Subject: Free-falling benthic chamber lander

Hello,

Our group studies how oxygen and nutrients pass between deep-sea mud and the water above it. We need a free-falling lander with four benthic chambers. We'll build it for our own cruises, two a year, and we change experiments between dives, so one chamber must come out without dismantling the others.

Each chamber should enclose at least 350 cm² of seabed, go at least 130 mm into soft mud that the landing hasn't disturbed, and bring the sediment back up. During the incubation it keeps its water mixed, takes at least eight timed samples of 50 ml or more, and gives one tracer dose. It also holds our oxygen, conductivity and turbidity probes, which have M16 feet and bodies up to 36 mm across and 55 mm long.

It works at 6,000 m and 2 °C, IP68, for 48 hours. The supply is 24 V, with a mean draw of 14 W. The probes log on their own cells.

It must return on an acoustic command, and one dead receiver mustn't strand it. We want at least 200 kg of lift to spare on the way up. At the surface we must find it by day and night, and it will knock against the ship's side.

The workshop crane limits it to 1.2 t in air, without whatever it leaves on the seabed. The ship's crane limits the launch weight to 2 t, and picks it up by a 6.5 t shackle with a 37 mm jaw. With aerials off, it must pass a container door, 2.34 m wide and 2.28 m high.

This is a premium instrument: losing one costs us more than building it well. Our institute's workshop does general machining, fabrication, plastics, printing and electronics, and has the usual outside suppliers for castings, mouldings, forgings, composites and coatings.

Regards,
The seabed flux group

# The design

**Landing without spoiling the mud**

The lander needs ballast to sink and foam to rise. I take 600 kg of steel ballast, which weighs about 520 kg in water. With 240 kg of lift to spare, that leaves 280 kg on the way down. With a drag area of about 2 m² it sinks at √(2 × 280 × 9.81 / (1,028 × 2)) = 1.6 m/s. Chambers fixed to a single frame would hit the mud at that speed and blow the surface layer away.

So there are two frames. A carrier lands on its feet, and an inner frame with the chambers is let down slowly afterwards. The inner frame weighs about 135 kg in water, or 1,324 N. It hangs on a 25 mm rod with a piston in a 40 mm bore, and the piston drives seawater out through a 0.7 mm hole. The ring of water is 766 mm², so the pressure is 1.7 MPa and the frame sinks at about 20 mm/s. A motor would do the same, but gravity needs no power. Right down, the frame reaches 427 mm below the carrier's feet, which allows for ballast under them and uneven ground. Raised, it clears the deck by little more than 10 mm.

**How much foam, and where**

Glass spheres give about 25 kg of lift each, so I'd need some 20. They are lighter, but one that implodes can take its neighbours and the instruments with it. Syntactic foam at 0.6 g/cm³ fails less suddenly and takes bolts in bonded inserts.

Ten blocks, 480 mm square and 490 or 520 high, make 1.143 m³ and lift 1.143 × (1,028 − 600) = 489 kg. Everything else weighs 395 kg in air and about 250 in water, which leaves roughly 240. Eight blocks would leave about 140. Twelve would bring the lander to about 1,210 kg in air, over the limit. So two opposite corners have three blocks, and the other two have two blocks on tube stands.

The stacks stand 620 mm apart. The modules' top plates are 420 wide, so the inner frame rises between the stacks and the lander stays low. Foam shrinks by 0.65% at 6,000 m, which moves the top tab's bolt 8 mm. The tabs that steady the stacks therefore have slots and flanged bushes. On the two taller stacks the lowest tabs carry the weight on the crane, so their bushes start at the foot of the slot, and the frame has to give about 2 mm there at depth.

**Frames**

Both frames are titanium grade 2 tube, sawn or bent, coped and TIG welded in a jig. At two a year that needs no tooling beyond the jig. Stainless steel would add about 60 kg to the outer frame and cut the spare lift to 180. Each corner's arch, tower leg, beam and outer leg are one bent 40 × 3 tube, which saves three welded joints in the lifting path. Closed tubes have 6 mm flooding holes. A guard of 30 mm tube, with posts, wire stays and rubber fenders, keeps the foam off the ship.

The damper rod is grade 5. One chamber pushing against the frame's whole weight, 375 mm off centre, gives 1,324 × 0.375 = 497 N m. That is 324 MPa in plain 25 mm bar, above grade 2's yield of 275. At the safety pin's 9 mm hole the section modulus drops from 1,534 to about 700 mm³, so the full moment gives some 710 MPa, against 830. The mud under the other modules and the shoes on the tower legs should take part of it. How much, and what the notch at the hole adds, has to be worked out before release.

**A chamber module**

Each chamber is a 200 mm square polycarbonate box with a bevelled edge, formed from strip and seamed. It encloses 397 cm². It hangs from a PVC carriage on four 20 mm rods and moves 200 mm. PVC shrinks by 0.5% at depth, so rods and ladders are fixed at the foot and slide in the top plate.

- **Lift:** a 3 N m worm gearmotor turns a Tr16 × 4 screw at 75 rpm, which gives 5 mm/s and, at 25% efficiency, about 1,200 N. The flaps take up to 600 N and the lift springs 123, so roughly 480 N is left for the mud. All four chambers together would have only 331 N each from the frame's weight, so they go in one at a time. That also keeps the supply current down.
- **Flaps:** two sheet flaps shut under the core. Two springs of 190 N, 21 mm from the hinge, give each flap 8 N m. A 14 kg core in air asks about 6.5.
- **Lid:** 3 N m rated, against an estimated 2.6 in air. A wrap-spring brake holds it without current.
- **Stirrer:** 0.25 N m rated, about 0.11 needed at 300 rpm. The belt runs in a closed well under the lid, so that it can't carry outside water into the chamber.
- **Samples:** ten 60 ml syringes stand in two racks. Nine sample and one injects. A 28 mm bore and 95 mm stroke give 58 ml. Springs pull with 56 to 20 N against 15 of drag, and a cam shaft on each rack frees them in turn, with 4 N m for the 2.4 needed.

Carriages, bridges, racks and base plates are milled PVC. Syringe heads, cams and paddle wheels are sintered PA12, because their shapes would take many set-ups on a mill.

**Sixty megapascals**

A dry motor would need a thick can and a shaft seal that holds 61 MPa. Instead, 17 small gearmotors sit in oil-filled acetal cups with a 6 ml bladder. The oil shrinks by about 2.2 ml. Of what I build, only packs and boards stay dry, in titanium tubes of 134 mm with an 87 mm seal bore. The wall sees √3 × 60.5 × 67² / (67² − 43.5²) = 181 MPa, which leaves 1.5 on yield.

Two packs of 25.2 V and 30 Ah hold 1,512 Wh, and I expect 1,300 of that at 2 °C. Stirrers at 150 rpm draw about 9 W and four boards 4 W. No drive is held by current. One trunk cable a module runs to a splitter on the moving bridge, with slack for the stroke, and a second goes to the probes' logger.

**Letting go**

Ballast slung from the centre would lie under the inner frame, so it is two rails on four hooks at the corners, 1,471 N each. A lever traps each hook, and an estimated 350 N in a wire holds the lever. The four wires pull a collar on the damper tube down at 45°, with 4 × 350 × 0.71 = 990 N. One sling holds the collar up from two bought acoustic releases, rated 2,500 kg each, and either one lets it fall.

The inner frame hangs on a half-round sear. Turning it takes 1,324 N × 8 mm × 0.5 for friction at nut and bore, or 5.3 N m. Its motor gives 8.

**Assembly and service**

The carrier is welded first, then damper, sear and releases go in. Modules are built on the bench, raised into the welded inner frame and bolted. The housings follow from below on their deck, then the frame is hung, and latches, foam, guard and beacons come last. A module comes out downward with the lander on high trestles. There, more than a tonne could tip or slide onto whoever works below, above all on a rolling deck. Before release, the lander needs trestles that bolt down and lock onto the carrier, and a lift table that lowers the module with the inner frame pinned up. Neither is designed yet or in the model. A module is 925 mm high and must drop 850 to clear the inner frame, so the carrier's feet have to stand at least 840 mm above the lowered table. Still to be worked out are where the trestles grip the carrier, how they are fixed to the ship's deck, and what sideways load they take as it rolls with up to 1,136 kg on them. Syringes clip out from the front.

**Against the brief**

- Four chambers, 350 cm²: met, 397 cm².
- 130 mm into soft mud: met by travel, 155 mm below the frame's lowest point, if the open flaps sink in up to their hinges. The force is to be tested, and firm sand will stop it sooner.
- Undisturbed mud: to be tested. The carrier still lands hard around the chambers, so the mission waits for the cloud to clear. The flaps swing about 100 mm below the frame and must open before it touches down, so the ballast has to hold the feet about 100 mm off the mud. Its rails aren't in the model yet; their height and place under the feet must be drawn first.
- Sediment brought back: to be tested.
- Eight samples of 50 ml and one dose: met, nine of 58 ml and one dose.
- Mixing: to be tested.
- Probes: met, each lid has three 16.25 mm holes 50 mm apart, which leaves 14 mm between 36 mm bodies. Bodies 55 mm long clear the opening by about 8 mm as the lid swings.
- 48 hours at 24 V and 14 W: the hours are met, 672 Wh of the 1,300. The draw isn't shown, as about 13 W at 150 rpm is an estimate too near the limit. It has to be measured, and the stirrers slowed if it's over. At 300 rpm throughout, the draw is higher and the packs last about 42 hours, which misses both.
- 6,000 m, 2 °C, IP68: to be tested. A proof test at 1.5 times the depth would bring the housings to 272 MPa, right at yield. Before that, the tubes must change to grade 5, and the caps be worked out with their ports.
- One dead receiver: met. Collar, sling and latches are not doubled, and one stuck ballast rail would hold the lander down. That stays open: each rail needs a second way off, such as a corroding link, which isn't in the model yet.
- 200 kg of lift: not shown yet. I estimate 240, or about 225 with mud in all four chambers. That is 25 kg over the limit you set, only 2% of the lander's mass, so its parts must be weighed before release, and the frames lightened if they run over.
- 1.2 t and 2 t: met by estimate, 1,080 kg empty and 1,680 kg at launch. With four cores of 14 kg it's 1,136, which isn't shown to pass until weighed; till then the cores must come out before the workshop crane lifts it.
- Container door: met, 2,010 wide and 2,144 high with the mast out, the inner frame raised and the ballast hooks shut, as open ones hang below the feet.
- Shackle: met, the bail is 32 mm rod for a 37 mm jaw.
- Found by day and night: met, with flag, radio beacon and flasher.
- Knocks: to be tested.
- One chamber out alone: missed for now. A module comes out without dismantling the others, but nobody can safely work under the lander until the locked trestles and the lift table are designed and built.
- Cost: not costed. Titanium and syntactic foam will dominate it.

design.py (build123d, millimetres) builds the pieces and their assembly, and ends with product, the parts list, where each made piece names the folder of its shop programs. Part 1 of 5:

FILE: design.py
"""Free-fall benthic chamber lander: a titanium carrier frame with foam and ballast releases, and an inner frame with four chamber modules."""

from math import acos, cos, degrees, hypot, pi, radians, sin, sqrt, tan

from build123d import *


# ---- Carrier frame. R is measured from the centre line along a diagonal.
MAIN_D, MAIN_WALL, MAIN_BEND = 40, 3, 100
RAIL_Y, RAIL_Z = 770, 685
TOWER_R, ARCH_Z, KNEE_R = 344, 2330, 1155
LEG_ANGLE, LEG_L = 65, 275
HUB, HUB_H = 60, 90
HUB_Z = ARCH_Z - HUB / 2
COPE_PLAY, FLOOD_D, RAIL_DRAIN_X = 0.25, 6, 450  # every closed tube has a flooding hole
FOOT_R, FOOT_DROP, FOOT_BEND, FOOT_LEAN = 705, 235, 130, 22
SHELF_D, SHELF_Z, SHELF_SHORT, SHELF_MITRE = 36, 1863, 13.5, 15
BRACE_D, BRACE_FOOT_Z, BRACE_ANGLE = 16, 1900, 48
TIE_D, TIE_Z = 10, 2180
BAIL_D, BAIL_BEND, BAIL_Z, BAIL_PLATE_W, BAIL_PLATE_T = 32, 50, 2505, 62, 20
BAIL_FOOT_Z = HUB_Z + HUB_H
ARCH_LUG_ANGLE, ARCH_LUG_W, ARCH_LUG_REACH = 35, 36, 28
WIRE_IN_Z, WIRE_IN_ANGLE, WIRE_OUT_S, WIRE_OUT_ANGLE = 1500, 45, 81, 25  # the release wires run in conduits inside the main tubes
WIRE_GUIDE_D, WIRE_GUIDE_L, ADJUSTER_THREAD, ADJUSTER_OUT = 14, 44, 20, 10
STACK_BOLTS_R, FLOAT_HOLE = (700, 976), 13  # an oversize hole, which takes up the scatter of the weldments
SEAT_T, SEAT_ARM, RELEASE_COLLAR_T = 10, 140, 6
SEAT_Z = SHELF_Z - SHELF_D / 2
TOWER_XY = TOWER_R / sqrt(2)

# ---- Foam stacks
FOAM_OUT, BLOCK, BLOCK_H, BASE_BLOCK_H, BLOCK_EDGE = 790, 480, 490, 520, 3
FOAM_Z = RAIL_Z + MAIN_D / 2
BLOCK_XY = FOAM_OUT - BLOCK / 2
LEVELS = (FOAM_Z, FOAM_Z + BASE_BLOCK_H, FOAM_Z + BASE_BLOCK_H + BLOCK_H)
LINK_W, LINK_H, LINK_T, LINK_PITCH = 44, 92, 5, 50
RECESS_W, RECESS_H, RECESS_DEPTH, RECESS_R = 50, 50, 6, 3.5
INSERTS = {6: (12, 26), 8: (16, 36), 10: (20, 36)}  # diameter and length of the bonded insert for each thread
GLUE_GAP = 0.1
TAB_T, TAB_BEND, TAB_H, TAB_FLARE, TAB_L, TAB_HOLE, TAB_Z, BASE_TAB_Z = 5, 7.5, 46, 96, 70, 42, 240, 278
# At 6000 m the foam is 0.65% smaller, so that the top tab's bolt sinks 8 in its slot.
TAB_SLOT, TAB_SLOT_DROP, TAB_BUSH_D, TAB_BUSH_FLANGE, TAB_PLAY = (28, 18), 4, 14, (36, 3), 0.5
FENDER_W, FENDER_H, FENDER_L, FENDER_R, FENDER_WALL, FENDER_Z = 74, 55, 228, 25, 12, 112
STAND_D, STAND_WALL, STAND_FORK, STAND_POSTS_R = 30, 2, 450, (488, 976)
STAND_TUBES_Z = (FOAM_Z + 20, LEVELS[1] - STAND_D / 2)
STAND_STUB_H, STAND_ARM_W, STAND_ARM_H = 62, 20, 50

# ---- Guard
GUARD_D, GUARD_WALL, GUARD_Z = 30, 2, 2185
BRACKET_T, BRACKET_H, BRACKET_L, BRACKET_Z = 5, 50, 215, 2155
SHIM_T, SHIM_W, GUY_EAR, GUY_HOLE = 3, 44, 24, 8
GUY_AT = (FOAM_OUT - BRACKET_L + GUY_EAR / 2, BRACKET_Z + BRACKET_H + GUY_EAR / 2)
GUARD_Y = FOAM_OUT + BRACKET_T + SHIM_T + GUARD_D / 2
TOP_RAIL_X, TOP_RAIL_FLAT, TOP_RAIL_BOLTS = 650, 70, (605, 632)
HOOP_XY, HOOP_R = 700, 290
POST_R, POST_FOOT_Z, POST_TOP_Z, POST_FLAT, POST_BOLT = 1280, 520, 2165, 60, 25
LUG_T, LUG_W, HOOP_LUG_H, LEG_LUG_H = 8, 44, 55, 108
STAY_TOP_X, STAY_FOOT_X, STAY_FOOT_Z, STAY_EYE, STAY_OFFSET = 685, 735, RAIL_Z + 28, 14, 2.2
STAY_FOOT_EYE = STAY_EYE - 2 * (LUG_T - BRACKET_T)
STAY_RUN, STAY_RISE = STAY_TOP_X + STAY_FOOT_X, GUARD_Z - STAY_FOOT_Z
STAY_D, BINDING = 4, (34, 22, 14)

# ---- Mast and beacons, placed from the middle of their blocks
MAST_AT, MAST_D, MAST_WALL, MAST_L, MAST_PCD, MAST_SCREWS = (0, 35), 63, 3, 940, 100, 6
FLASHER_AT, FLASHER_D, FLASHER_PCD, FLASHER_SCREWS = (45, 188), 28, 62, 3
SOCKET_FLANGE, SOCKET_WALL, MAST_SOCKET_H, FLASHER_SOCKET_H = 10, 8, 90, 50
BEACON_D, MAST_HEAD_H, MAST_HEAD_SPIGOT, FLAG_TIES = 43, 55, 40, (-130, -300)
ROPE_D, ROPE_L = 32, 1350

# ---- Ballast latches. S runs down the leg from its knee, N out from its axis.
HOOK_AT, HOOK_T, HOOK_KNEE, HOOK_TIP, HOOK_W = (208, -80), 10, (39, 18), (78, -60), 15
CHEEK_T, CHEEK_GAP, CHEEK_SPAN, CHEEK_FOOT, CHEEK_R = 5, 11, (150, 245), -19.3, 12
LEVER_S, LEVER_ANGLE, LEVER_SHUT, LEVER_ARMS, LEVER_HANDLE, LEVER_T, LEVER_W, LEVER_GAP = 125, 43.2, 81, (38, -44), -90, 4, 20, 40.6
SPACER_D, PIN_D, PIN_PLAY = 12, 10, 0.3
SAFETY_D, SAFETY_HOLE, SAFETY_GRIP, SAFETY_THREAD, SAFETY_KNOB, SAFETY_ARM, SAFETY_PARK = 8, 8.2, 48.8, 8, 20, 13, -80
COLLAR_D, COLLAR_BORE, COLLAR_H, COLLAR_LIFT, COLLAR_EYES_Z, LINER_FLANGE, STOP_RING_H = 60, 54, 70, 28, 48, 3, 12
SLING_EYE, SLING_HOLE, SLING_ARM_T, SLING_ARM_ROOT = (55, -30), 14, 10, (2, 28)
EYE_REACH, EYE_HOLE = 20, 16
COLLAR_Z = SEAT_Z - SEAT_T - COLLAR_LIFT - COLLAR_H

# ---- Releases and damper
RELEASE_D, RELEASE_AT, RELEASE_BOLTS, RELEASE_PIVOT = 130, 135, 48, 50
DAMPER_D, DAMPER_WALL, DAMPER_Z, GLAND_H, GLAND_BOLTS_Z, PISTON_H = 48, 4, 1477, 36, 9, 24
STUB_Z, STUB_SPIGOT, STUB_PARK, MOUTH_D, MOUTH_L, MOUTH_LEAD = 2100, 50, 40, 42, 14, 3
DAMPER_L = STUB_Z - DAMPER_Z
ROD_D, ROD_THREAD, ROD_THREAD_L, FRAME_STROKE = 25, 16, 56, 445  # raised, the inner frame clears the deck by 12
DAMPER_GROOVE_D, ROD_SEAL_D, ROD_SEAL_T, ORIFICE = 35.2, 33, 6, 0.7  # 135 kg in water sink at 20 mm/s
SEAR_D, SEAR_Y, SEAR_BACK, SEAR_FLAT_W, SEAR_SADDLE, SEAR_SET_SCREWS = 16, 19.5, 7, 34, DAMPER_D + 0.6, (4, 10)
SEAR_NECK, SEAR_HEAD, SEAR_OVERTRAVEL, STRAP_DEPTH, STRAP_H = 22, 12, 3, 34, 20
SEAR_Z = DAMPER_Z + GLAND_H + FRAME_STROKE + PISTON_H + SEAR_NECK - SEAR_OVERTRAVEL - SEAR_D / 2
SEAR_WINDOW = SEAR_D + 3  # in the damper tube; it stays clear as the sear sinks with its block at depth
SEAR_BRACKET_H, SEAR_BRACKET_SCREWS = 88, (-36, 36)
SEAR_BLOCK, STRAP_W, STRAP_Z = (90, 50, SEAR_Z - SEAT_Z + SEAR_BRACKET_H / 2), 80, SEAR_Z - STRAP_H

# ---- Inner frame
CAGE_D, CAGE_WALL, CAGE_BEND, CAGE_HALF, CAGE_OUT, CAGE_H = 25, 2, 100, 187, 570, 800
BASE_Z, BASE_T = 45, 30
CAGE_Z = BASE_Z + BASE_T + CAGE_D / 2
CAGE_MID_Z, CAGE_TOP_Z, CAGE_SHORT, CAGE_MITRE = 330, CAGE_Z + CAGE_H, 6.5, 27
CAGE_POST_D, CAGE_POST_Z, CAGE_POST_L = 36, 70, 870
STRUT_Z, STRUT_ANGLE, CAGE_HUB_D, CAGE_HUB_H, CAGE_HUB_SOCKET, ROD_BOLT = 912, 18, 44, 82, 45, 15
CAGE_HUB_TOP = DAMPER_Z - FRAME_STROKE
ROD_L = DAMPER_Z + GLAND_H - CAGE_HUB_TOP + CAGE_HUB_SOCKET
BASE_SCREWS_Y, SHOE_SCREW, SHOE_T, SHOE_PLAY, BOW_SLEEVE_D, BOW_SLEEVE_BORE = (-65, 100), 60, 20, 4, 14, 10
DEPTH_LEG_D, DEPTH_LEG_Z, DEPTH_LEG_L, SLEEVE_D, SLEEVE_H, SLEEVES_Z = 22, 150, 735, 34, 30, (195, 620)
EYE_Z, GUARD_PIN_D, GUARD_PIN_H = 711, 12, 175
DECK_T, DECK_HALF, STEADY_HALF, DECK_NOTCH, DECK_BOLTS = 5, 175, 192, 30, 160
DECK_Z = CAGE_Z - CAGE_D / 2 - LUG_T

# ---- Chamber module. Y runs inward from the chamber's centre; heights on the carriage count from its top.
MODULE_Y = 375
BASE_W, BASE_L, BASE_CORNER, BASE_EDGE_HOLES = 400, 350, 40, 15
LATCHES_Y, LATCH_W, LATCH_SCREWS, LATCH_SCREWS_Z = (-86, 120), 18, 8, 7
EDGE_BLOCK, EDGE_BLOCK_SCREWS, EDGE_BLOCK_Z = (40, 40, 6), 10, 8
CHAMBER, CHAMBER_WALL, CHAMBER_R, CHAMBER_H, CHAMBER_BEVEL, CHAMBER_STROKE = 200, 6, 20, 310, 5, 200
CARRIAGE_W, CARRIAGE_L, CARRIAGE_T, REBATE = 340, 260, 25, 15
CARRIAGE_Z = BASE_Z + CHAMBER_H - REBATE + CARRIAGE_T
GUIDE_D, GUIDE_X, GUIDE_Y, GUIDE_PLAY = 20, 150, 45, 0.6
STROKE_COLLAR_D, STROKE_FLANGE, STROKE_SLEEVE_D, HOME_COLLAR_H = 36, 3, 24.5, 20
SPRING_POCKET_D, SPRING_POCKET_DEPTH = 33, 10  # under the carriage, round each guide rod
STROKE_COLLAR_H = CARRIAGE_Z - CARRIAGE_T + SPRING_POCKET_DEPTH - CHAMBER_STROKE - BASE_Z - BASE_T
LADDER_X, LADDER_T, LADDER_W, LADDER_PITCH, LADDER_RUNGS = 153, 25, 40, 50, 15
TOP_PLATE_Z, TOP_PLATE_W, TOP_PLATE_L, TOP_PLATE_T = CAGE_TOP_Z + CAGE_D / 2, 420, 130, 8
GUIDE_L, COLUMN_THREAD, COLUMN_FLOAT = 850, 24, 2
LIFT_BOLTS, LIFT_PIN_Z, LIFT_SCREW_D, LIFT_LEAD, LIFT_NUT_BOLTS = (22, 52), 875, 16, 4, 19
FLAP_X, FLAP_DROP, FLAP_T, FLAP_HALF, FLAP_GAP, FLAP_BAR, FLAP_EAR, FLAP_PIN = 140, 12, 2, 122, 1, (-4, -21), 8, 6
FLAP_SLOT, FLAP_SLOTS_X, FLAP_SLOTS_Y, FLAP_HOLE = (66, 12), -15, 72, 14
FLAP_BAR_D, FLAP_BAR_HALF, FLAP_SPRING_Y, FLAP_GROOVE = 10, 170, 156, (8, 4)
HINGE_BAR_W, HINGE_BAR_SCREWS, HINGE_SOCKET = 20, 110, 12
END_PLAY = 3  # of hinge rods and trigger shafts, whose bearings close in as the PVC shrinks at depth
HINGE_BAR_Y, HINGE_ROD_L = FLAP_HALF + 1 + HINGE_BAR_W / 2, 2 * (FLAP_HALF + 1 + HINGE_SOCKET) - END_PLAY
OPENING_X, OPENING_W, OPENING_L, OPENING_R = -10, 164, 160, 12
LID_LAP, LID_T, LID_Z, GASKET_W, GASKET_T = 9, 15, 3.8, 6, 5
LID_SWING, LID_HINGE, STIRRER_AT, PADDLE_AT = 60, (112, 26), (50, 62), (10, -65)
ARM_Y, STIRRER_Y, ARM_SCREWS_X, ARM_BOSS, HINGE_DOWEL = 69, -45, (36, 64), 13, 10
BELT_Y, BELT_R, BELT_D, PULLEY_D, PULLEY_W = -63, 14, 4, 30, 13
PADDLE_D, PADDLE_Y, PADDLE_L, PADDLE_HUB, PADDLE_BLADES = 56, -45, 113, 14, 6
AXLE_D, AXLE_Y, AXLE_L, AXLE_PLAY, AXLE_FLAT, AXLE_FLAT_DEPTH, AXLE_PIN = 6, -73, 147, 0.1, 8, 0.5, 2
HANGER_Y, HANGER_W, HANGER_SCREWS = 69, 24, 6
WELL_Y, WELL_D, WELL_T, WELL_LEAN, WELL_BORE, WELL_DEPTH, WELL_WAY, WELL_NOTCH, WELL_NOTCH_OPEN = -54, 60, 23, 14, 36, 20, 7, 10, 20
WELL_SEAL_SEAT, WELL_SCREWS_R, WELL_CAP_T, WELL_SPIGOT = (41.4, 1.5), 25, 8, 4
SENSOR_X, SENSOR_PITCH, SENSOR_FOOT = -52, 50, 16
FITTING_Y, FITTING_PITCH = 96, 35
RACK_Y, RACK_T, RACK_W, RACK_H, RACK_WINDOW, RACK_SCREWS_X = 112, 12, 260, 425, (220, 75), 120
SYRINGE_Y, SYRINGE_PITCH, SYRINGE_STROKE, BARREL_D, BARREL_L, PLUNGER_L, THUMB_D = 148, 50, 95, 31, 113, 143, 26
STATIONS = [SYRINGE_PITCH * k for k in range(-2, 3)]
BAR_W, BAR_DEPTH, BAR_SCREWS_X, MID_BAR_Z, MID_BAR_T, LOW_BAR_Z, LOW_BAR_T = 260, 46, 75, 202, 15, 82, 20
BAR_SPINE, CLIP_T, CLIP_TIP, LEDGE = 12, 2.2, 7.5, 5
THUMB_Z, HEAD_T, TAIL_W, TAIL_REACH, INJECTOR_SPRINGS, THUMB_PAD = 330, 8, 10, 14, 25, (16, 14)
PAD_W, PAD_H, KEEPER_W, KEEPER_T, SLIDE_PLAY, KEYHOLE, KEYHOLE_Z, BARB = 24, 30, 20, 5, 0.4, (22, 19), 214.5, 0.4
CAM_Z, CAM_R, CAM_CORE, CAM_W, CAM_STEP, CAM_CLEAR, CAM_HALF, CAM_SHAFT, CAM_SCREW_Z = 255, 17, 21, 8, 45, 55, 115, 14, 110
BRIDGE_T, BRIDGE_SPINE, BRIDGE_BAND, BRIDGE_REACH, STRIP_T, STRIP_LIFT = 20, 90, 130, 134, 4, 20
STRIP_Z = RACK_H + BRIDGE_T + STRIP_LIFT
SPLITTER, SPLITTER_Y, SOCKET_PITCH, SOCKET_D, SOCKET_H = (104, 50, 20), 95, 26, 13, 32
JUNCTION, JUNCTION_X, JUNCTION_SCREWS, ARMING_Y, ARMING_THREAD = (50, 100, 28), 88, (15, 15), -28, 16

# ---- Oil-filled motor pod
POD_D, POD_L, POD_FLOOR, POD_BORE, POD_SEAL_SEAT, POD_SCREWS_R, POD_CABLE_Z, POD_FLAT = 50, 103, 6, 32.4, (37.6, 1.55), 22, 88, 24
MOTOR_D, MOTOR_BOLTS, MOTOR_PILOT, SHAFT_D, SHAFT_OUT, SHAFT_FLAT = 32, 13, 2, 6, 22, 13  # 32 mm planetary gearhead, M3 on a 26 circle
NO_BACK_D, NO_BACK_L = 26, 6  # the self-locking stage between the lid's motor and its gearhead
MOTORS = {"Stirrer": (36, 22, 48), "Trigger": (43, 32, 41), "Lid": (50, 22, NO_BACK_L + 34), "Sear": (55, 22, 34)}  # the gearhead's length, the motor's diameter and length
ENCODER_D, ENCODER_L, BLADDER_D, BLADDER_L = 16, 5, 28, 15
SEAL_D, SEAL_T, GLAND_D, GLAND_OUT, GLAND_THREAD = 16, 5, 8, 8, 7.5
BRACKET_PLATE, BRACKET_R, BRACKET_AXIS, BRACKET_BORE, BRACKET_SCREWS, BRACKET_FEET = 8, 27, 26, 10.3, (4, 17), (-14, 14)

# ---- Pressure housings and boards
HOUSING_XY, HOUSING_D, HOUSING_BORE, HOUSING_L, HOUSING_SEAT, LOGGER_D = 72, 134, 87, 420, 22, 120
CAP_T, CAP_SPIGOT, CAP_PCD, CAP_FEET, GROOVE_D, GROOVE_W, GROOVE_Z = 28, 16, 110, 25, 82.2, 4, 7
PORT_D, TRUNK_PORT_D, PORTS_R, CONNECTOR_H = 12.7, 19.05, 28, 66  # bulkhead connectors with 1/2-20 and 3/4-16 UNF threads
BOARD_W, BOARD_L, BOARD_T, BOARD_HOLES = 64, 170, 1.6, (56, 162)
POWER_PLUGS, MOTOR_PLUG, SENSOR_PLUG, SERIAL_PLUG, PLUG_H = ((-13, 69), (13, 69)), (0, 7), (0, -71), (-21, -57), 10
CHASSIS_T, CHASSIS_BOARDS, CHASSIS_SCREWS, CHASSIS_HEAD = 12, (105, 283), 18, 29

LEAD = 0.5  # the lead-in of bores and shaft ends
X, Y, Z = Vector(1, 0, 0), Vector(0, 1, 0), Vector(0, 0, 1)
UP = (Align.CENTER, Align.CENTER, Align.MIN)
DOWN = (Align.CENTER, Align.CENTER, Align.MAX)
PITCHES = {6: 1, 8: 1.25, 10: 1.5}
CLEAR = {3: 3.4, 4: 4.5, 5: 5.5, 6: 6.6, 8: 9, 10: 11}
WASHERS = {4: (4.3, 9, 0.8), 6: (6.4, 12, 1.6), 8: (8.4, 16, 1.6), 10: (10.5, 20, 2)}
LARGE_WASHER = (8.4, 24, 2)


def polar(r, angle):
    return r * cos(radians(angle)), r * sin(radians(angle))


def mirrored(x, y):
    return [(x, y), (-x, y), (-x, -y), (x, -y)]


def drill(at, along, d, depth, lead=0):
    """A plain hole in the piece that is being built; `lead` chamfers its mouth."""
    with Locations(Plane(at, z_dir=along)):
        Cylinder(d / 2, depth, align=UP, mode=Mode.SUBTRACT)
        if lead:
            Cone(d / 2 + lead, d / 2, lead, align=UP, mode=Mode.SUBTRACT)


def cross_drill(at, along, d, length=120):
    drill(Vector(at) - Vector(along).normalized() * length / 2, along, d, length)


def cope(at, along, mate_d):
    """The saddle that fits a tube's end onto another tube."""
    cross_drill(at, along, mate_d + COPE_PLAY, 150)


def ring(d, wall, plane):
    """The section of a tube, or of a rod if it has no wall."""
    with BuildSketch(plane) as section:
        Circle(d / 2)
        if wall:
            Circle(d / 2 - wall, mode=Mode.SUBTRACT)
    return section.sketch


def half_section(*points):
    """Half the section of a turned piece, as (radius, z), to revolve about Z."""
    with BuildSketch(Plane.XZ) as section:
        with BuildLine():
            Polyline(*points, close=True)
        make_face()
    return section.sketch


def turned(*points):
    with BuildPart() as piece:
        revolve(half_section(*points), Axis.Z)
    return piece.part


def bush(d, bore, length):
    """A ring with a lead-in at each end of its bore."""
    r = bore / 2
    return turned((r + LEAD, 0), (d / 2, 0), (d / 2, length), (r + LEAD, length), (r, length - LEAD), (r, LEAD))


def rod(d, length):
    """Bright bar with a lead-in at each end."""
    r = d / 2
    return turned((0, 0), (r - LEAD, 0), (r, LEAD), (r, length - LEAD), (r - LEAD, length), (0, length))


def link(a, b, width, mode=Mode.ADD):
    """A round-ended strip from a to b in the sketch that is being drawn."""
    SlotCenterPoint(((a[0] + b[0]) / 2, (a[1] + b[1]) / 2), b, width, mode=mode)


def strut(d, wall, start, end, copes=(), flood=True, mitres=(0, 0)):
    """A straight tube along X. Each cope is (x, the mate's direction, the mate's diameter); a mitre shortens the side toward +Y."""
    with BuildPart() as tube:
        extrude(ring(d, wall, Plane.YZ.offset(start - d)), end - start + 2 * d)
        for x, way, mitre in ((start, 1, mitres[0]), (end, -1, mitres[1])):
            split(bisect_by=Plane((x, 0, 0), z_dir=(way, -tan(radians(mitre)), 0)))
        for x, along, mate_d in copes:
            cope((x, 0, 0), along, mate_d)
        if wall and flood:
            cross_drill(((start + end) / 2 + d, 0, 0), (0, 0, 1), FLOOD_D)
    return tube.part


def flatten(d, wall, x, way, flat, flush=0):
    """Presses the end of a tube along X shut: the flat lies from x onward, `flush` above the axis."""
    wide, taper = pi * (d - wall) / 2 + wall, 1.2 * d
    for mode, less, thin in ((Mode.ADD, 0, 2 * wall), (Mode.SUBTRACT, 2 * wall, 0.1)):
        with BuildSketch(Plane.YZ.offset(x - way * taper), mode=Mode.PRIVATE) as round_end:
            RectangleRounded(d - less, d - less, (d - less) / 2 - 0.05)
        with BuildSketch(Plane.YZ.offset(x), mode=Mode.PRIVATE) as flat_end:
            with Locations((0, flush)):
                RectangleRounded(wide - less, thin, thin / 20)
        loft([round_end.sketch, flat_end.sketch], ruled=True, mode=mode)
    with Locations((x + way * flat / 2, 0, flush)):
        Box(flat, wide, 2 * wall)


# ======== Carrier frame

def leg_point(s, n=0):
    """(r, z) of a point s down the leg and n out from its axis."""
    c, q = polar(1, LEG_ANGLE)
    return KNEE_R + s * c + n * q, RAIL_Z - s * q + n * c


MAIN_PATH = [(HUB / 2, ARCH_Z), (TOWER_R, ARCH_Z), (TOWER_R, RAIL_Z), (KNEE_R, RAIL_Z), leg_point(LEG_L)]
FOOT_HALF = FOOT_BEND / cos(radians(FOOT_LEAN)) + (FOOT_DROP - FOOT_BEND) * tan(radians(FOOT_LEAN))
FOOT_PATH = [(-FOOT_HALF, 0), (0, -FOOT_HALF / tan(radians(FOOT_LEAN))), (FOOT_HALF, 0)]
BRACE_L = TOWER_R / cos(radians(BRACE_ANGLE))
TIE_L = (TIE_Z - BRACE_FOOT_Z) / tan(radians(BRACE_ANGLE))
HOOP_START = Vector(-sqrt(HOOP_R**2 - (GUARD_Y - HOOP_XY) ** 2), GUARD_Y - HOOP_XY)
HOOP_END = Vector(HOOP_START.Y, HOOP_START.X)


def bent_tube(d, wall, corners, radius):
    """A tube through corners (x, z), with one bend radius."""
    with BuildPart() as tube:
        with BuildLine(Plane.XZ) as path:
            FilletPolyline(*corners, radius=radius)
        sweep(ring(d, wall, Plane(path.wire() @ 0, z_dir=path.wire() % 0)), path.wire())
    return tube.part


def wire_port(at, angle):
    """The middle of a wire guide in the wall of a main tube, facing out along its wire."""
    c, s = polar(1, angle)
    return Plane((at[0], 0, at[1]), x_dir=(0, 1, 0), z_dir=(c, 0, s))


WALL_R = (MAIN_D - MAIN_WALL) / 2
WIRE_PORTS = [wire_port((TOWER_R - WALL_R, WIRE_IN_Z), 180 - WIRE_IN_ANGLE), wire_port(leg_point(WIRE_OUT_S, WALL_R), WIRE_OUT_ANGLE - LEG_ANGLE)]
SAFETY_AT = Vector(LEVER_S, 0) + Vector(-SAFETY_ARM, (LEVER_W + SAFETY_HOLE) / 2 + 0.2).rotate(Axis.Z, LEVER_SHUT)


def make_main_tube():
    """Arch, tower leg, diagonal beam and leg in one length. The hole beside the lever's takes a safety pin, which bars the shut lever until launch."""
    with BuildPart() as tube:
        add(bent_tube(MAIN_D, MAIN_WALL, MAIN_PATH, MAIN_BEND))
        for r in STACK_BOLTS_R:
            cross_drill((r, 0, RAIL_Z), (0, 0, 1), FLOAT_HOLE)
        for (r, z), d in ((leg_point(LEVER_S), PIN_D + PIN_PLAY), (leg_point(SAFETY_AT.X, SAFETY_AT.Y), SAFETY_HOLE)):
            cross_drill((r, 0, z), (0, 1, 0), d)
        for port in WIRE_PORTS:
            cross_drill(port.origin, port.z_dir, WIRE_GUIDE_D + COPE_PLAY, WIRE_GUIDE_L + 10)
    return tube.part


def make_wire_guide():
    """Welded through the tube's wall in line with the wire; tapped for the adjuster on which the conduit ends."""
    with BuildPart() as guide:
        Cylinder(WIRE_GUIDE_D / 2, WIRE_GUIDE_L)
        Hole(4)
    return guide.part


def make_conduit_adjuster():
    with BuildPart() as adjuster:
        extrude(hexagon(13), 4)
        extrude(Plane.XY.offset(ADJUSTER_OUT) * hexagon(10), -4)
        with Locations((0, 0, -ADJUSTER_THREAD)):
            Cylinder(4, ADJUSTER_THREAD + ADJUSTER_OUT, align=UP)
        Hole(1.8)
    return adjuster.part


def make_arch_lug():
    """Stands on the back of an arch, whose bend has its centre at the origin."""
    back = MAIN_BEND + MAIN_D / 2
    with BuildPart() as plate:
        with BuildSketch() as outline:
            with Locations((back + ARCH_LUG_REACH + 12, 0)):
                Rectangle(2 * ARCH_LUG_REACH, ARCH_LUG_W, align=(Align.MAX, Align.CENTER))
            fillet(outline.vertices().group_by(Axis.X)[-1], 6)
            Circle(back, mode=Mode.SUBTRACT)
            with Locations((back + ARCH_LUG_REACH, 0)):
                Circle(5, mode=Mode.SUBTRACT)
        extrude(amount=TAB_T)
    return plate.part


def make_tower_hub():
    with BuildPart() as hub:
        Box(HUB, HUB, HUB_H, align=UP)
    return hub.part


def make_lower_rail():
    with BuildPart() as rail:
        add(strut(MAIN_D, MAIN_WALL, -RAIL_Y, RAIL_Y, [(-RAIL_Y, (1, 1, 0), MAIN_D), (RAIL_Y, (1, -1, 0), MAIN_D)]))
        for x in (-RAIL_DRAIN_X, RAIL_DRAIN_X):
            cross_drill((x, 0, 0), (0, 1, 0), FLOOD_D)
    return rail.part


def make_u_foot():
    with BuildPart() as foot:
        add(bent_tube(MAIN_D, MAIN_WALL, FOOT_PATH, FOOT_BEND))
        for x in (-FOOT_HALF, FOOT_HALF):
            cope((x, 0, 0), (1, 0, 0), MAIN_D)
        cross_drill((0, 0, -FOOT_DROP), (0, 1, 0), FLOOD_D)
    return foot.part


def make_shelf_tube():
    return strut(SHELF_D, MAIN_WALL, SHELF_SHORT - TOWER_XY, TOWER_XY - SHELF_SHORT, [(x, (0, 0, 1), MAIN_D) for x in (-TOWER_XY, TOWER_XY)], mitres=(SHELF_MITRE, SHELF_MITRE))


def make_brace():
    plumb = (sin(radians(BRACE_ANGLE)), 0, cos(radians(BRACE_ANGLE)))
    return strut(BRACE_D, CAGE_WALL, 0, BRACE_L, [(0, plumb, MAIN_D), (BRACE_L, plumb, DAMPER_D)])


def make_tie_rod():
    return strut(TIE_D, 0, 0, TIE_L, [(0, (0, 0, 1), MAIN_D), (TIE_L, (cos(radians(BRACE_ANGLE)), 0, sin(radians(BRACE_ANGLE))), BRACE_D)])


def make_lifting_bail():
    """Takes a 6.5 t shackle. At twice the launch weight its crown bears 230 MPa."""
    rise = BAIL_Z - BAIL_FOOT_Z
    with BuildPart() as bail:
        with BuildLine(Plane.XZ) as path:
            Line((-BAIL_BEND, 0), (-BAIL_BEND, rise))
            ThreePointArc((-BAIL_BEND, rise), (0, rise + BAIL_BEND), (BAIL_BEND, rise))
            Line((BAIL_BEND, rise), (BAIL_BEND, 0))
        sweep(ring(BAIL_D, 0, Plane((-BAIL_BEND, 0, 0))), path.wire())
    return bail.part


def make_bail_plate():
    """The bail's legs pass through it and are welded on both faces, before it goes on the hub."""
    with BuildPart() as plate:
        with BuildSketch():
            SlotCenterToCenter(2 * BAIL_BEND, BAIL_PLATE_W)
            with GridLocations(2 * BAIL_BEND, 0, 2, 1):
                Circle((BAIL_D + 0.4) / 2, mode=Mode.SUBTRACT)
        extrude(amount=BAIL_PLATE_T)
    return plate.part


DAMPER_BORE = DAMPER_D - 2 * DAMPER_WALL
DAMPER_PROFILE = [(MOUTH_D / 2 + LEAD, 0), (DAMPER_D / 2, 0), (DAMPER_D / 2, DAMPER_L), (DAMPER_BORE / 2 + LEAD, DAMPER_L), (DAMPER_BORE / 2, DAMPER_L - LEAD),
                  (DAMPER_BORE / 2, MOUTH_L + MOUTH_LEAD), (MOUTH_D / 2, MOUTH_L), (MOUTH_D / 2, LEAD)]
GLAND_BOLTS = [polar(1, 45 + 90 * k) for k in range(4)]


def make_damper_stub():
    """Takes the welds of hub and braces, so that the damper tube has none."""
    r, spigot = DAMPER_D / 2, DAMPER_BORE / 2 - 0.1
    with BuildPart() as stub:
        revolve(half_section((0, -STUB_SPIGOT), (spigot - 1, -STUB_SPIGOT), (spigot, 1 - STUB_SPIGOT), (spigot, 0), (r, 0), (r, HUB_Z - STUB_Z), (0, HUB_Z - STUB_Z)), Axis.Z)
        cross_drill((0, 0, -STUB_SPIGOT / 2), (1, 0, 0), CLEAR[10])
        cross_drill((0, 0, STUB_PARK), (1, 0, 0), SAFETY_HOLE)
    return stub.part


def make_damper_tube():
    """Cut from honed tube. It floods with seawater, which the sinking piston drives out through the orifice.
    The seals pass the bolt holes in its wider mouth. On deck a safety pin through tube, gland and rod holds the frame up."""
    with BuildPart() as tube:
        revolve(half_section(*DAMPER_PROFILE), Axis.Z)
        for x, y in GLAND_BOLTS[:2]:
            cross_drill((0, 0, GLAND_BOLTS_Z), (x, y, 0), CLEAR[6])
        cross_drill((0, 0, GLAND_BOLTS_Z), (0, 1, 0), SAFETY_HOLE)
        drill((0, 0, GLAND_H + 3), (0, 1, 0), ORIFICE, DAMPER_D)
        cross_drill((0, SEAR_Y, SEAR_Z - DAMPER_Z), (1, 0, 0), SEAR_WINDOW)
        cross_drill((0, 0, DAMPER_L - STUB_SPIGOT / 2), (1, 0, 0), CLEAR[10])
    return tube.part


def make_release_seat():
    """Carries both releases and the sear, and steadies the damper tube."""
    span = 2 * TOWER_XY + 10
    with BuildPart() as seat:
        with BuildSketch() as outline:
            Rectangle(span, SEAT_ARM)
            Rectangle(SEAT_ARM, span)
            fillet(outline.vertices(), 12)
            Circle(SEAR_SADDLE / 2, mode=Mode.SUBTRACT)
            with PolarLocations(RELEASE_AT, 2, 180, 180):
                RectangleRounded(72, 46, 5, mode=Mode.SUBTRACT)
                with Locations((0, RELEASE_BOLTS), (0, -RELEASE_BOLTS)):
                    Circle(CLEAR[8] / 2, mode=Mode.SUBTRACT)
            with Locations(*SEAR_SCREWS):
                Circle(CLEAR[4] / 2, mode=Mode.SUBTRACT)
        extrude(amount=SEAT_T)
    return seat.part


def make_release_collar():
    with BuildPart() as plate:
        with BuildSketch():
            for end in ((0, -RELEASE_AT), (-RELEASE_AT, 0)):
                link((0, 0), end, RELEASE_D + 30)
            with Locations((0, -RELEASE_AT), (-RELEASE_AT, 0)):
                Circle(RELEASE_D / 2 + 1, mode=Mode.SUBTRACT)
            Circle((DAMPER_D + COPE_PLAY) / 2, mode=Mode.SUBTRACT)
        extrude(amount=RELEASE_COLLAR_T)
    return plate.part


TAB_CORNER = FOAM_OUT - BLOCK - TAB_T / 2
TAB_REACH = TAB_CORNER * sqrt(2) - TOWER_R - MAIN_D / 2


def tab_outline(height):
    """The side of a tab from the tower leg to its bend, as (x, y)."""
    half = [(0, height / 2), (18, height / 2), (44, TAB_H / 2)] if height > TAB_H else [(0, TAB_H / 2)]
    return half[::-1] + [(x, -y) for x, y in half]


def stack_tab(height):
    """Welded edge-on to a tower leg at x = 0, and bent 45 degrees to lie on the back of a block."""
    along = Vector(cos(radians(45)), -sin(radians(45)))
    corner = Vector(TAB_REACH, 0)
    with BuildPart() as tab:
        with BuildSketch():
            with BuildLine():
                FilletPolyline((0, 0), corner, corner + along * TAB_L, radius=TAB_BEND + TAB_T / 2)
            trace(line_width=TAB_T)
        extrude(amount=height / 2, both=True)
        with BuildSketch(Plane.XZ):
            Polygon((200, TAB_H / 2), *tab_outline(height), (200, -TAB_H / 2), align=None)
        extrude(amount=100, both=True, mode=Mode.INTERSECT)
        with BuildSketch(Plane(corner + along * TAB_HOLE, x_dir=(0, 0, 1), z_dir=(1, 1, 0))):
            SlotOverall(*TAB_SLOT)
        extrude(amount=TAB_T, both=True, mode=Mode.SUBTRACT)
    return tab.part


def make_stack_tab():
    return stack_tab(TAB_H)


def make_top_tab():
    return stack_tab(TAB_FLARE)


def make_tab_bush():
    """The bolt clamps it to the block's insert, and leaves the tab free to slide under its flange."""
    bore, r, grip, (flange_d, flange_t) = CLEAR[10] / 2, TAB_BUSH_D / 2, TAB_T + TAB_PLAY, TAB_BUSH_FLANGE
    return turned((bore, 0), (r - LEAD, 0), (r, LEAD), (r, grip), (flange_d / 2, grip), (flange_d / 2, grip + flange_t), (bore, grip + flange_t))


def make_stand_tie():
    with BuildPart() as tie:
        with BuildSketch():
            Rectangle(STAND_POSTS_R[0] - STAND_D / 2 - TOWER_R - MAIN_D / 2, TAB_H, align=(Align.MIN, Align.CENTER))
        extrude(amount=TAB_T)
    return tie.part


def make_stand_post():
    return strut(STAND_D, STAND_WALL, 0, LEVELS[1] - RAIL_Z, [(0, (0, 0, 1), MAIN_D)], flood=False)


def make_stand_stub():
    return strut(STAND_D, STAND_WALL, 0, STAND_STUB_H, [(0, (0, 0, 1), MAIN_D)], flood=False)


def make_stand_beam():
    span = STAND_POSTS_R[1] - STAND_POSTS_R[0]
    return strut(STAND_D, STAND_WALL, 0, span, [(x, (0, 0, 1), STAND_D) for x in (0, span)])


def make_stand_branch():
    span = RAIL_Y - STAND_FORK
    return strut(STAND_D, STAND_WALL, 0, span, [(0, (1, 1, 0), STAND_D), (span, (0, 0, 1), STAND_D)])


STAND_ARM_ROOT = STAND_D / 2 * sqrt(2)
STAND_ARM_L = BLOCK / 2 - RECESS_DEPTH


def make_stand_arm():
    """Reaches from the stand's beam to the link plate of the block above."""
    with BuildPart() as arm:
        with BuildSketch():
            w = STAND_ARM_W / 2
            Polygon((STAND_ARM_ROOT - w, -w), (STAND_ARM_L, -w), (STAND_ARM_L, w), (STAND_ARM_ROOT + w, w), align=None)
        extrude(amount=STAND_ARM_H / 2, both=True)
        drill((STAND_ARM_L, 0, 0), (-1, 0, 0), 10, INSERTS[10][1])
    return arm.part


# ======== Foam and guard

def link_inserts(z, way):
    """Each insert is (its thread, its mouth, the way out of the block). The block's outer faces are +X and +Y."""
    return [(10, out * (BLOCK / 2 - RECESS_DEPTH) + Z * (z + way * LINK_PITCH / 2), out) for out in (X, Y)]


def tab_insert(z):
    return [(10, Vector(TAB_CORNER + TAB_HOLE - BLOCK_XY, -BLOCK / 2, z), -Y)]


def top_inserts(socket_at=(0, 0), pcd=0, screws=0):
    guard = [(8, out * BLOCK / 2 + across * (x - BLOCK_XY) + Z * (GUARD_Z - LEVELS[2]), out) for x in (*TOP_RAIL_BOLTS, STAY_TOP_X) for out, across in ((X, Y), (Y, X))]
    return link_inserts(0, 1) + tab_insert(TAB_Z) + guard + [(6, Vector(*socket_at, BLOCK_H) + polar(pcd / 2, 360 / screws * k), Z) for k in range(screws)]


BASE_INSERTS = link_inserts(BASE_BLOCK_H, -1) + tab_insert(BASE_TAB_Z) + [(10, (X + Y) * (r / sqrt(2) - BLOCK_XY), -Z) for r in STACK_BOLTS_R]
MIDDLE_INSERTS = link_inserts(0, 1) + link_inserts(BLOCK_H, -1) + tab_insert(TAB_Z)
MAST_INSERTS, FLASHER_INSERTS = top_inserts(MAST_AT, MAST_PCD, MAST_SCREWS), top_inserts(FLASHER_AT, FLASHER_PCD, FLASHER_SCREWS)


def foam_block(height, joints, inserts):
    """A link plate is let into each outer face at the heights of the joints."""
    with BuildPart() as block:
        Box(BLOCK, BLOCK, height, align=UP)
        chamfer(block.edges().filter_by(Axis.Z), BLOCK_EDGE)
        for out in (X, Y):
            for z in joints:
                with BuildSketch(Plane(out * BLOCK / 2 + Z * z, x_dir=Z, z_dir=out)):
                    RectangleRounded(2 * RECESS_H, RECESS_W, RECESS_R)
                extrude(amount=-RECESS_DEPTH, mode=Mode.SUBTRACT)
        for size, mouth, out in inserts:
            drill(mouth, -out, *INSERTS[size])
    return block.part


def make_foam_insert(size):
    """Its mouth lies at z = 0."""
    d, length = INSERTS[size]
    r = d / 2 - GLUE_GAP
    return turned((size / 2, 0), (r, 0), (r, 1 - length), (r - 1, -length), (size / 2, -length))


def make_base_block():
    return foam_block(BASE_BLOCK_H, [BASE_BLOCK_H], BASE_INSERTS)


def make_middle_block():
    return foam_block(BLOCK_H, [0, BLOCK_H], MIDDLE_INSERTS)


def make_top_block():
    return foam_block(BLOCK_H, [0], top_inserts())


def make_mast_block():
    return foam_block(BLOCK_H, [0], MAST_INSERTS)


def make_flasher_block():
    return foam_block(BLOCK_H, [0], FLASHER_INSERTS)


def make_link_plate():
    with BuildPart() as plate:
        with BuildSketch():
            RectangleRounded(LINK_H, LINK_W, 3)
            with GridLocations(LINK_PITCH, 0, 2, 1):
                Circle(CLEAR[10] / 2, mode=Mode.SUBTRACT)
        extrude(amount=LINK_T)
    return plate.part

def fender_section():
    with BuildSketch(Plane.XY) as section:
        Rectangle(FENDER_W, FENDER_H, align=(Align.CENTER, Align.MIN))
        fillet(section.vertices().group_by(Axis.Y)[-1], FENDER_R)
        with Locations((0, FENDER_H / 2)):
            RectangleRounded(FENDER_W - 2 * FENDER_WALL, FENDER_H - 2 * FENDER_WALL, FENDER_R - FENDER_WALL, mode=Mode.SUBTRACT)
    return section.sketch


def make_fender():
    with BuildPart() as fender:
        extrude(fender_section(), FENDER_L)
    return fender.part


def guy_ear():
    """Rises above the foam at each end of a top bracket; its hole is at the origin."""
    with BuildSketch() as ear:
        Circle(GUY_EAR / 2)
        Rectangle(GUY_EAR, GUY_EAR / 2, align=(Align.CENTER, Align.MAX))
        Circle(GUY_HOLE / 2, mode=Mode.SUBTRACT)
    return ear.sketch


def make_top_bracket():
    """Wraps a stack's outer corner, which stands at the origin."""
    mid = BRACKET_T / 2
    with BuildPart() as bracket:
        with BuildSketch():
            with BuildLine():
                FilletPolyline((-BRACKET_L, mid), (mid, mid), (mid, -BRACKET_L), radius=BRACKET_T + mid)
            trace(line_width=BRACKET_T)
        extrude(amount=BRACKET_H)
        for out, across in ((X, Y), (Y, X)):
            extrude(Plane(across * (GUY_AT[0] - FOAM_OUT) + Z * (GUY_AT[1] - BRACKET_Z), x_dir=Z.cross(out), z_dir=out) * guy_ear(), BRACKET_T, dir=out)
        for x in (*TOP_RAIL_BOLTS, STAY_TOP_X):
            cross_drill((x - FOAM_OUT, mid, GUARD_Z - BRACKET_Z), (0, 1, 0), CLEAR[8], 20)
            cross_drill((mid, x - FOAM_OUT, GUARD_Z - BRACKET_Z), (1, 0, 0), CLEAR[8], 20)
    return bracket.part


def make_guard_shim():
    """Fills the gap that lets the welded guard down over the stacks; its thickness is chosen to suit."""
    with BuildPart() as shim:
        with BuildSketch():
            with Locations((TOP_RAIL_X, 0)):
                RectangleRounded(TOP_RAIL_FLAT, SHIM_W, 3, align=(Align.MAX, Align.CENTER))
            with Locations(*[(x, 0) for x in TOP_RAIL_BOLTS]):
                Circle(CLEAR[8] / 2, mode=Mode.SUBTRACT)
        extrude(amount=SHIM_T)
    return shim.part


def flat_ended(half, flat, bolts, hole_d, flush):
    with BuildPart() as tube:
        extrude(ring(GUARD_D, GUARD_WALL, Plane.YZ), half - flat - 1.2 * GUARD_D, both=True)
        for way in (-1, 1):
            flatten(GUARD_D, GUARD_WALL, way * (half - flat), way, flat, flush)
            for x in bolts:
                cross_drill((way * x, 0, 0), (0, 0, 1), hole_d)
        cross_drill((0, 0, 0), (0, 1, 0), FLOOD_D)
    return tube.part


def make_top_rail():
    return flat_ended(TOP_RAIL_X, TOP_RAIL_FLAT, TOP_RAIL_BOLTS, FLOAT_HOLE, GUARD_D / 2 - GUARD_WALL)


POST_HALF = (POST_TOP_Z - POST_FOOT_Z) / 2


def make_guard_post():
    return flat_ended(POST_HALF, POST_FLAT, [POST_HALF - POST_BOLT], CLEAR[8], 0)


def make_guard_hoop():
    with BuildPart() as hoop:
        with BuildLine() as path:
            ThreePointArc(HOOP_START, polar(HOOP_R, 45), HOOP_END)
        sweep(ring(GUARD_D, GUARD_WALL, Plane(path.wire() @ 0, z_dir=path.wire() % 0)), path.wire())
        cope(HOOP_START, (1, 0, 0), GUARD_D)
        cope(HOOP_END, (0, 1, 0), GUARD_D)
        cross_drill((HOOP_R, 0, 0), (0, 0, 1), FLOOD_D)
    return hoop.part


def lug(width, height, thickness):
    """A plate that hangs below its tapped M8 hole."""
    with BuildPart() as plate:
        with BuildSketch() as outline:
            with Locations((0, POST_BOLT if width == LUG_W else width / 2)):
                Rectangle(width, height, align=(Align.CENTER, Align.MAX))
            fillet(outline.vertices().group_by(Axis.Y)[-1], 10)
            Circle(4, mode=Mode.SUBTRACT)
        extrude(amount=thickness)
    return plate.part


def make_hoop_lug():
    return lug(LUG_W, HOOP_LUG_H, LUG_T)


def make_stay_lug():
    return lug(30, 52, LUG_T)


LUG_R = POST_R - GUARD_WALL - LUG_T


def make_leg_lug():
    leg_z = RAIL_Z - (LUG_R - KNEE_R) * tan(radians(LEG_ANGLE))
    with BuildPart() as plate:
        add(lug(LUG_W, LEG_LUG_H, LUG_T))
        with BuildSketch():
            with Locations((0, leg_z - POST_FOOT_Z - POST_BOLT)):
                Ellipse(MAIN_D / 2 + 0.1, (MAIN_D / 2 + 0.1) / cos(radians(LEG_ANGLE)))
        extrude(amount=LUG_T, mode=Mode.SUBTRACT)
    return plate.part


def make_stay():
    """4 mm wire rope along X, with a turnbuckle at its foot. The wire lies to one side of the eyes, so that two stays can cross."""
    length = hypot(STAY_RUN, STAY_RISE)
    steps = [(24, 4), (40, 4), (40, 7), (62, 7), (62, 5.5), (165, 5.5), (165, 7), (185, 7), (185, 4), (205, 4), (205, 7), (232, 7), (238, 2), (length - 60, 2), (length - 56, 4), (length - 8, 4)]
    with BuildPart() as stay:
        with BuildSketch():
            Circle(11)
            link((0, 0), (26, 0), 12)
        extrude(amount=STAY_FOOT_EYE / 2, both=True)
        with Locations((length, 0)):
            Cylinder(11, STAY_EYE)
        with Locations((0, 0), (length, 0)):
            Hole(CLEAR[8] / 2)
        with BuildSketch(Plane.XY.offset(STAY_OFFSET)):
            Polygon((24, 0), (length - 8, 0), *steps[::-1], align=None)
        revolve(axis=Axis((0, 0, STAY_OFFSET), (1, 0, 0)))
    return stay.part


def make_stay_binding():
    """Tape, wound round two stays where they cross."""
    with BuildPart() as binding:
        with BuildSketch():
            SlotOverall(*BINDING[:2])
        extrude(amount=BINDING[2] / 2, both=True)
        for way in (-1, 1):
            cross_drill((0, 0, -way * STAY_OFFSET), (-way * STAY_RUN, STAY_RISE, 0), STAY_D)
    return binding.part


def socket(bore, height, pcd, screws):
    r, flange = bore / 2 + 0.2, pcd / 2 + 8
    with BuildPart() as cup:
        revolve(half_section((0, 0), (flange, 0), (flange, SOCKET_FLANGE), (r + SOCKET_WALL, SOCKET_FLANGE), (r + SOCKET_WALL, height), (r + 1, height), (r, height - 1), (r, SOCKET_FLANGE), (0, SOCKET_FLANGE)), Axis.Z)
        for k in range(screws):
            drill((*polar(pcd / 2, 360 / screws * k), 0), (0, 0, 1), CLEAR[6], SOCKET_FLANGE)
        drill((0, -r - SOCKET_WALL, height - 15), (0, 1, 0), 6, 2 * SOCKET_WALL)
    return cup.part


def make_mast_socket():
    return socket(MAST_D, MAST_SOCKET_H, MAST_PCD, MAST_SCREWS)


def make_flasher_socket():
    return socket(FLASHER_D, FLASHER_SOCKET_H, FLASHER_PCD, FLASHER_SCREWS)


def make_mast():
    with BuildPart() as mast:
        extrude(ring(MAST_D, MAST_WALL, Plane.XY), MAST_L)
        cross_drill((0, 0, MAST_L - 60), (0, 1, 0), FLOOD_D)
    return mast.part


def make_mast_head():
    spigot, r, bore = MAST_D / 2 - MAST_WALL - 0.1, MAST_D / 2 + 2, BEACON_D / 2 + 0.2
    with BuildPart() as head:
        revolve(half_section((0, -MAST_HEAD_SPIGOT), (spigot - 1, -MAST_HEAD_SPIGOT), (spigot, 1 - MAST_HEAD_SPIGOT), (spigot, 0), (r, 0), (r, 20), (r - 4, 24), (r - 4, MAST_HEAD_H),
                             (bore + 1, MAST_HEAD_H), (bore, MAST_HEAD_H - 1), (bore, -20), (0, -20)), Axis.Z)
        drill((0, 4 - r, MAST_HEAD_H - 15), (0, 1, 0), 6, 16)
    return head.part


def make_radio_beacon():
    r = BEACON_D / 2
    return turned((0, 0), (r, 0), (r, 330), (26, 335), (26, 365), (16, 385), (5, 390), (4, 420), (1.5, 425), (1.5, 800), (0, 800))


def make_flasher():
    r = FLASHER_D / 2
    return turned((0, 0), (r, 0), (r, 290), (r - 2, 292), (r - 2, 325), (r - 7, 335), (0, 335))


def make_flag():
    folds = [(-380, -84, -40), (-300, -66, 48), (-170, -60, 70), (-60, -45, 80), (40, -20, 76), (170, 8, 60), (310, 20, 32)]
    with BuildPart() as flag:
        for z, left, right in folds:
            with BuildSketch(Plane.XY.offset(z)):
                Polygon(*[(left + (right - left) * k / 4, MAST_D / 2 + 3 + 10 * (k % 2) + layer) for layer, ks in ((0, range(5)), (1.5, range(4, -1, -1))) for k in ks], align=None)
        loft(ruled=True)
        with Locations(*[(0, MAST_D / 2 + 1.5, z) for z in FLAG_TIES]):
            Box(8, 14, 10, align=(Align.CENTER, Align.MIN, Align.MIN))
    return flag.part


def make_flag_tie():
    with BuildPart() as tie:
        extrude(ring(MAST_D + 3, 1.5, Plane.XY), 10)
    return tie.part


# ======== Ballast latches, releases and damper

def make_cheek():
    """Its upper edge runs tangent to the boss, so that a ballast ring of 22 mm bar slides down it into the hook's crook, and off it when the hook opens."""
    with BuildPart() as cheek:
        with BuildSketch():
            roots = [Vector(s - HOOK_AT[0], CHEEK_FOOT - HOOK_AT[1]) for s in CHEEK_SPAN]
            tangents = [(root.normalized() * CHEEK_R).rotate(Axis.Z, way * degrees(acos(CHEEK_R / root.length))) for root, way in zip(roots, (1, -1))]
            Polygon(roots[0], *tangents, roots[1], align=None)
            Circle(CHEEK_R)
            Circle((PIN_D + PIN_PLAY) / 2, mode=Mode.SUBTRACT)
        extrude(amount=CHEEK_T)
    return cheek.part


def make_ballast_hook():
    """A pelican hook: it folds up along the leg round the ballast's loop, and the lever traps its finger."""
    with BuildPart() as hook:
        with BuildSketch():
            Circle(CHEEK_R)
            link((0, 0), HOOK_KNEE, HOOK_W + 2)
            link(HOOK_KNEE, HOOK_TIP, HOOK_W)
            Circle((PIN_D + PIN_PLAY) / 2, mode=Mode.SUBTRACT)
        extrude(amount=HOOK_T)
    return hook.part


def make_lever_strap():
    """1470 N of ballast pull the wire with 350 N. The finger bears on the bronze catch 35 degrees or more off dead centre, and throws it clear after 21 degrees
    at any friction under 0.6. The safety pin is stowed in its handle."""
    with BuildPart() as strap:
        with BuildSketch():
            link((LEVER_HANDLE, 0), (LEVER_ARMS[0], 0), LEVER_W)
            Circle((PIN_D + PIN_PLAY) / 2, mode=Mode.SUBTRACT)
            with Locations(*[(x, 0) for x in LEVER_ARMS]):
                Circle(CLEAR[6] / 2, mode=Mode.SUBTRACT)
            with Locations((SAFETY_PARK, 0)):
                Circle(SAFETY_HOLE / 2, mode=Mode.SUBTRACT)
        extrude(amount=LEVER_T)
    return strap.part


def make_lever_spacer():
    return turned((CLEAR[6] / 2, 0), (SPACER_D / 2, 0), (SPACER_D / 2, LEVER_GAP), (CLEAR[6] / 2, LEVER_GAP))


HOOK_GRIP, LEVER_GRIP = CHEEK_GAP + 2 * CHEEK_T + 0.5, LEVER_GAP + 2 * LEVER_T + 0.5


def clevis_pin(grip):
    """Its groove takes a DIN 6799 clip of size 8."""
    r, end = PIN_D / 2, -grip - 4
    return turned((0, end), (r - 0.5, end), (r, end + 0.5), (r, -grip - 1.3), (4, -grip - 1.3), (4, -grip), (r, -grip), (r, 0), (8, 0), (8, 3), (0, 3))


def make_hook_pin():
    return clevis_pin(HOOK_GRIP)


def make_lever_pin():
    return clevis_pin(LEVER_GRIP)


def make_safety_pin():
    """Its knob bears at z = 0; a thumb nut seats on the shoulder at its other end."""
    r, knob, end = SAFETY_D / 2, SAFETY_KNOB / 2, -SAFETY_GRIP - SAFETY_THREAD
    return turned((0, end), (2.5, end), (3, end + LEAD), (3, -SAFETY_GRIP), (r - LEAD, -SAFETY_GRIP), (r, LEAD - SAFETY_GRIP), (r, 0), (6, 0), (6, 8), (knob, 8), (knob, 14), (0, 14))


def make_thumb_nut():
    return turned((3, 0), (6, 0), (6, 2), (SAFETY_KNOB / 2, 2), (SAFETY_KNOB / 2, 6), (3, 6))


def make_wire_collar():
    """Slides on the damper tube. The four latch wires pull it down with 1000 N; one sling runs through its arm from hook to hook, so either release lets it fall."""
    return bush(COLLAR_D, COLLAR_BORE, COLLAR_H)


def make_collar_liner():
    bore, r = DAMPER_D / 2 + 0.4, COLLAR_BORE / 2 + 0.05
    return turned((bore + LEAD, -LINER_FLANGE), (COLLAR_D / 2, -LINER_FLANGE), (COLLAR_D / 2, 0), (r, 0), (r, COLLAR_H - 2), (r - LEAD, COLLAR_H - 1), (bore + LEAD, COLLAR_H - 1),
                  (bore, COLLAR_H - 1 - LEAD), (bore, LEAD - LINER_FLANGE))


def make_sling_arm():
    """Its eye lies 55 off the collar's axis, which 70 of liner guide without locking; both mouths are flared for the rope."""
    (r, z), boss = SLING_EYE, SLING_HOLE / 2 + 10
    with BuildPart() as arm:
        with BuildSketch():
            Polygon(*[(COLLAR_D / 2, root) for root in SLING_ARM_ROOT[::-1]], Vector(r, z) + polar(boss, 195), Vector(r, z) + polar(boss, 40), align=None)
            with Locations(SLING_EYE):
                Circle(boss)
        extrude(amount=SLING_ARM_T)
        for face, way in ((0, Z), (SLING_ARM_T, -Z)):
            drill((r, z, face), way, SLING_HOLE, SLING_ARM_T, 3)
    return arm.part


def make_stop_ring():
    with BuildPart() as stop:
        add(bush(DAMPER_D + 12, DAMPER_D + 0.4, STOP_RING_H))
        drill((0, 0, STOP_RING_H / 2), (1, 0, 0), 6, DAMPER_D)
    return stop.part


def make_release_body():
    r = RELEASE_D / 2
    with BuildPart() as body:
        revolve(half_section((0, 0), (r, 0), (r, 490), (r + 5, 490), (r + 5, 548), (r, 554), (0, 554)), Axis.Z)
        with Locations((0, 0, 554)):
            with PolarLocations(54, 4, 20):
                Cylinder(3.5, 78, align=UP)
        extrude(ring(118, 10, Plane.XY.offset(630)), 6)
        for y in (-13, 13):
            with Locations((0, y, 0)):
                Box(56, 12, RELEASE_PIVOT + 20, align=DOWN)
        cross_drill((0, 0, -RELEASE_PIVOT), (0, 1, 0), 14.2)
        for y in (-RELEASE_BOLTS, RELEASE_BOLTS):
            drill((0, y, 0), (0, 0, 1), 8, 20)
    return body.part


def make_release_transducer():
    return turned((0, 0), (46, 0), (46, 58), (40, 66), (0, 66))


def make_release_hook():
    with BuildPart() as hook:
        with BuildSketch(Plane.XZ):
            link((0, 0), (0, -50), 30)
            link((0, -54), (26, -50), 20)
        extrude(amount=6.8, both=True)
        Cylinder(7, 38, rotation=(90, 0, 0))
    return hook.part


PISTON_R = DAMPER_D / 2 - DAMPER_WALL - 0.1
GLAND_GROOVE_Z, PISTON_GROOVE_Z = 20, 8


def damper_groove(z):
    """Squeezes a 3 mm O-ring by 20%."""
    return (PISTON_R, z), (DAMPER_GROOVE_D / 2, z), (DAMPER_GROOVE_D / 2, z + GROOVE_W), (PISTON_R, z + GROOVE_W)


def make_damper_gland():
    bore, seat, mouth = ROD_D / 2 + 0.1, ROD_SEAL_D / 2, MOUTH_D / 2 - 0.1
    with BuildPart() as gland:
        revolve(half_section((bore + LEAD, 0), (mouth, 0), (mouth, MOUTH_L), (PISTON_R, MOUTH_L + MOUTH_LEAD), *damper_groove(GLAND_GROOVE_Z), (PISTON_R, GLAND_H - 1), (PISTON_R - 1, GLAND_H),
                             (seat + LEAD, GLAND_H), (seat, GLAND_H - LEAD), (seat, GLAND_H - ROD_SEAL_T), (bore, GLAND_H - ROD_SEAL_T), (bore, LEAD)), Axis.Z)
        for x, y in GLAND_BOLTS[:2]:
            cross_drill((0, 0, GLAND_BOLTS_Z), (x, y, 0), 6)
        cross_drill((0, 0, GLAND_BOLTS_Z), (0, 1, 0), SAFETY_HOLE)
    return gland.part


def make_damper_seal():
    with BuildPart() as seal:
        Torus(DAMPER_GROOVE_D / 2 + 1.4, 1.5)
    return seal.part


def make_rod_seal():
    lip, r = ROD_D / 2 - 0.6, ROD_SEAL_D / 2
    return turned((ROD_D / 2, 0), (r, 0), (r, ROD_SEAL_T), (lip, ROD_SEAL_T), (lip, ROD_SEAL_T / 2))


def spanner_holes(z):
    for x in (-13.5, 13.5):
        drill((x, 0, z), (0, 0, -1), 4, 6)


def make_damper_piston():
    """Its seal never rises to the sear's window."""
    with BuildPart() as piston:
        revolve(half_section((ROD_THREAD / 2, 0), (PISTON_R, 0), *damper_groove(PISTON_GROOVE_Z), (PISTON_R, PISTON_H - 1), (PISTON_R - 1, PISTON_H), (ROD_THREAD / 2, PISTON_H)), Axis.Z)
        spanner_holes(PISTON_H)
    return piston.part


def make_sear_nut():
    """Locks the piston on its rod; its head hangs on the sear."""
    neck, r, top = SEAR_Y - SEAR_D / 2 - 1, PISTON_R, SEAR_NECK + SEAR_HEAD
    with BuildPart() as nut:
        revolve(half_section((ROD_THREAD / 2, 0), (neck, 0), (neck, SEAR_NECK), (r, SEAR_NECK), (r, top - 1), (r - 1, top), (ROD_THREAD / 2, top)), Axis.Z)
        spanner_holes(top)
    return nut.part
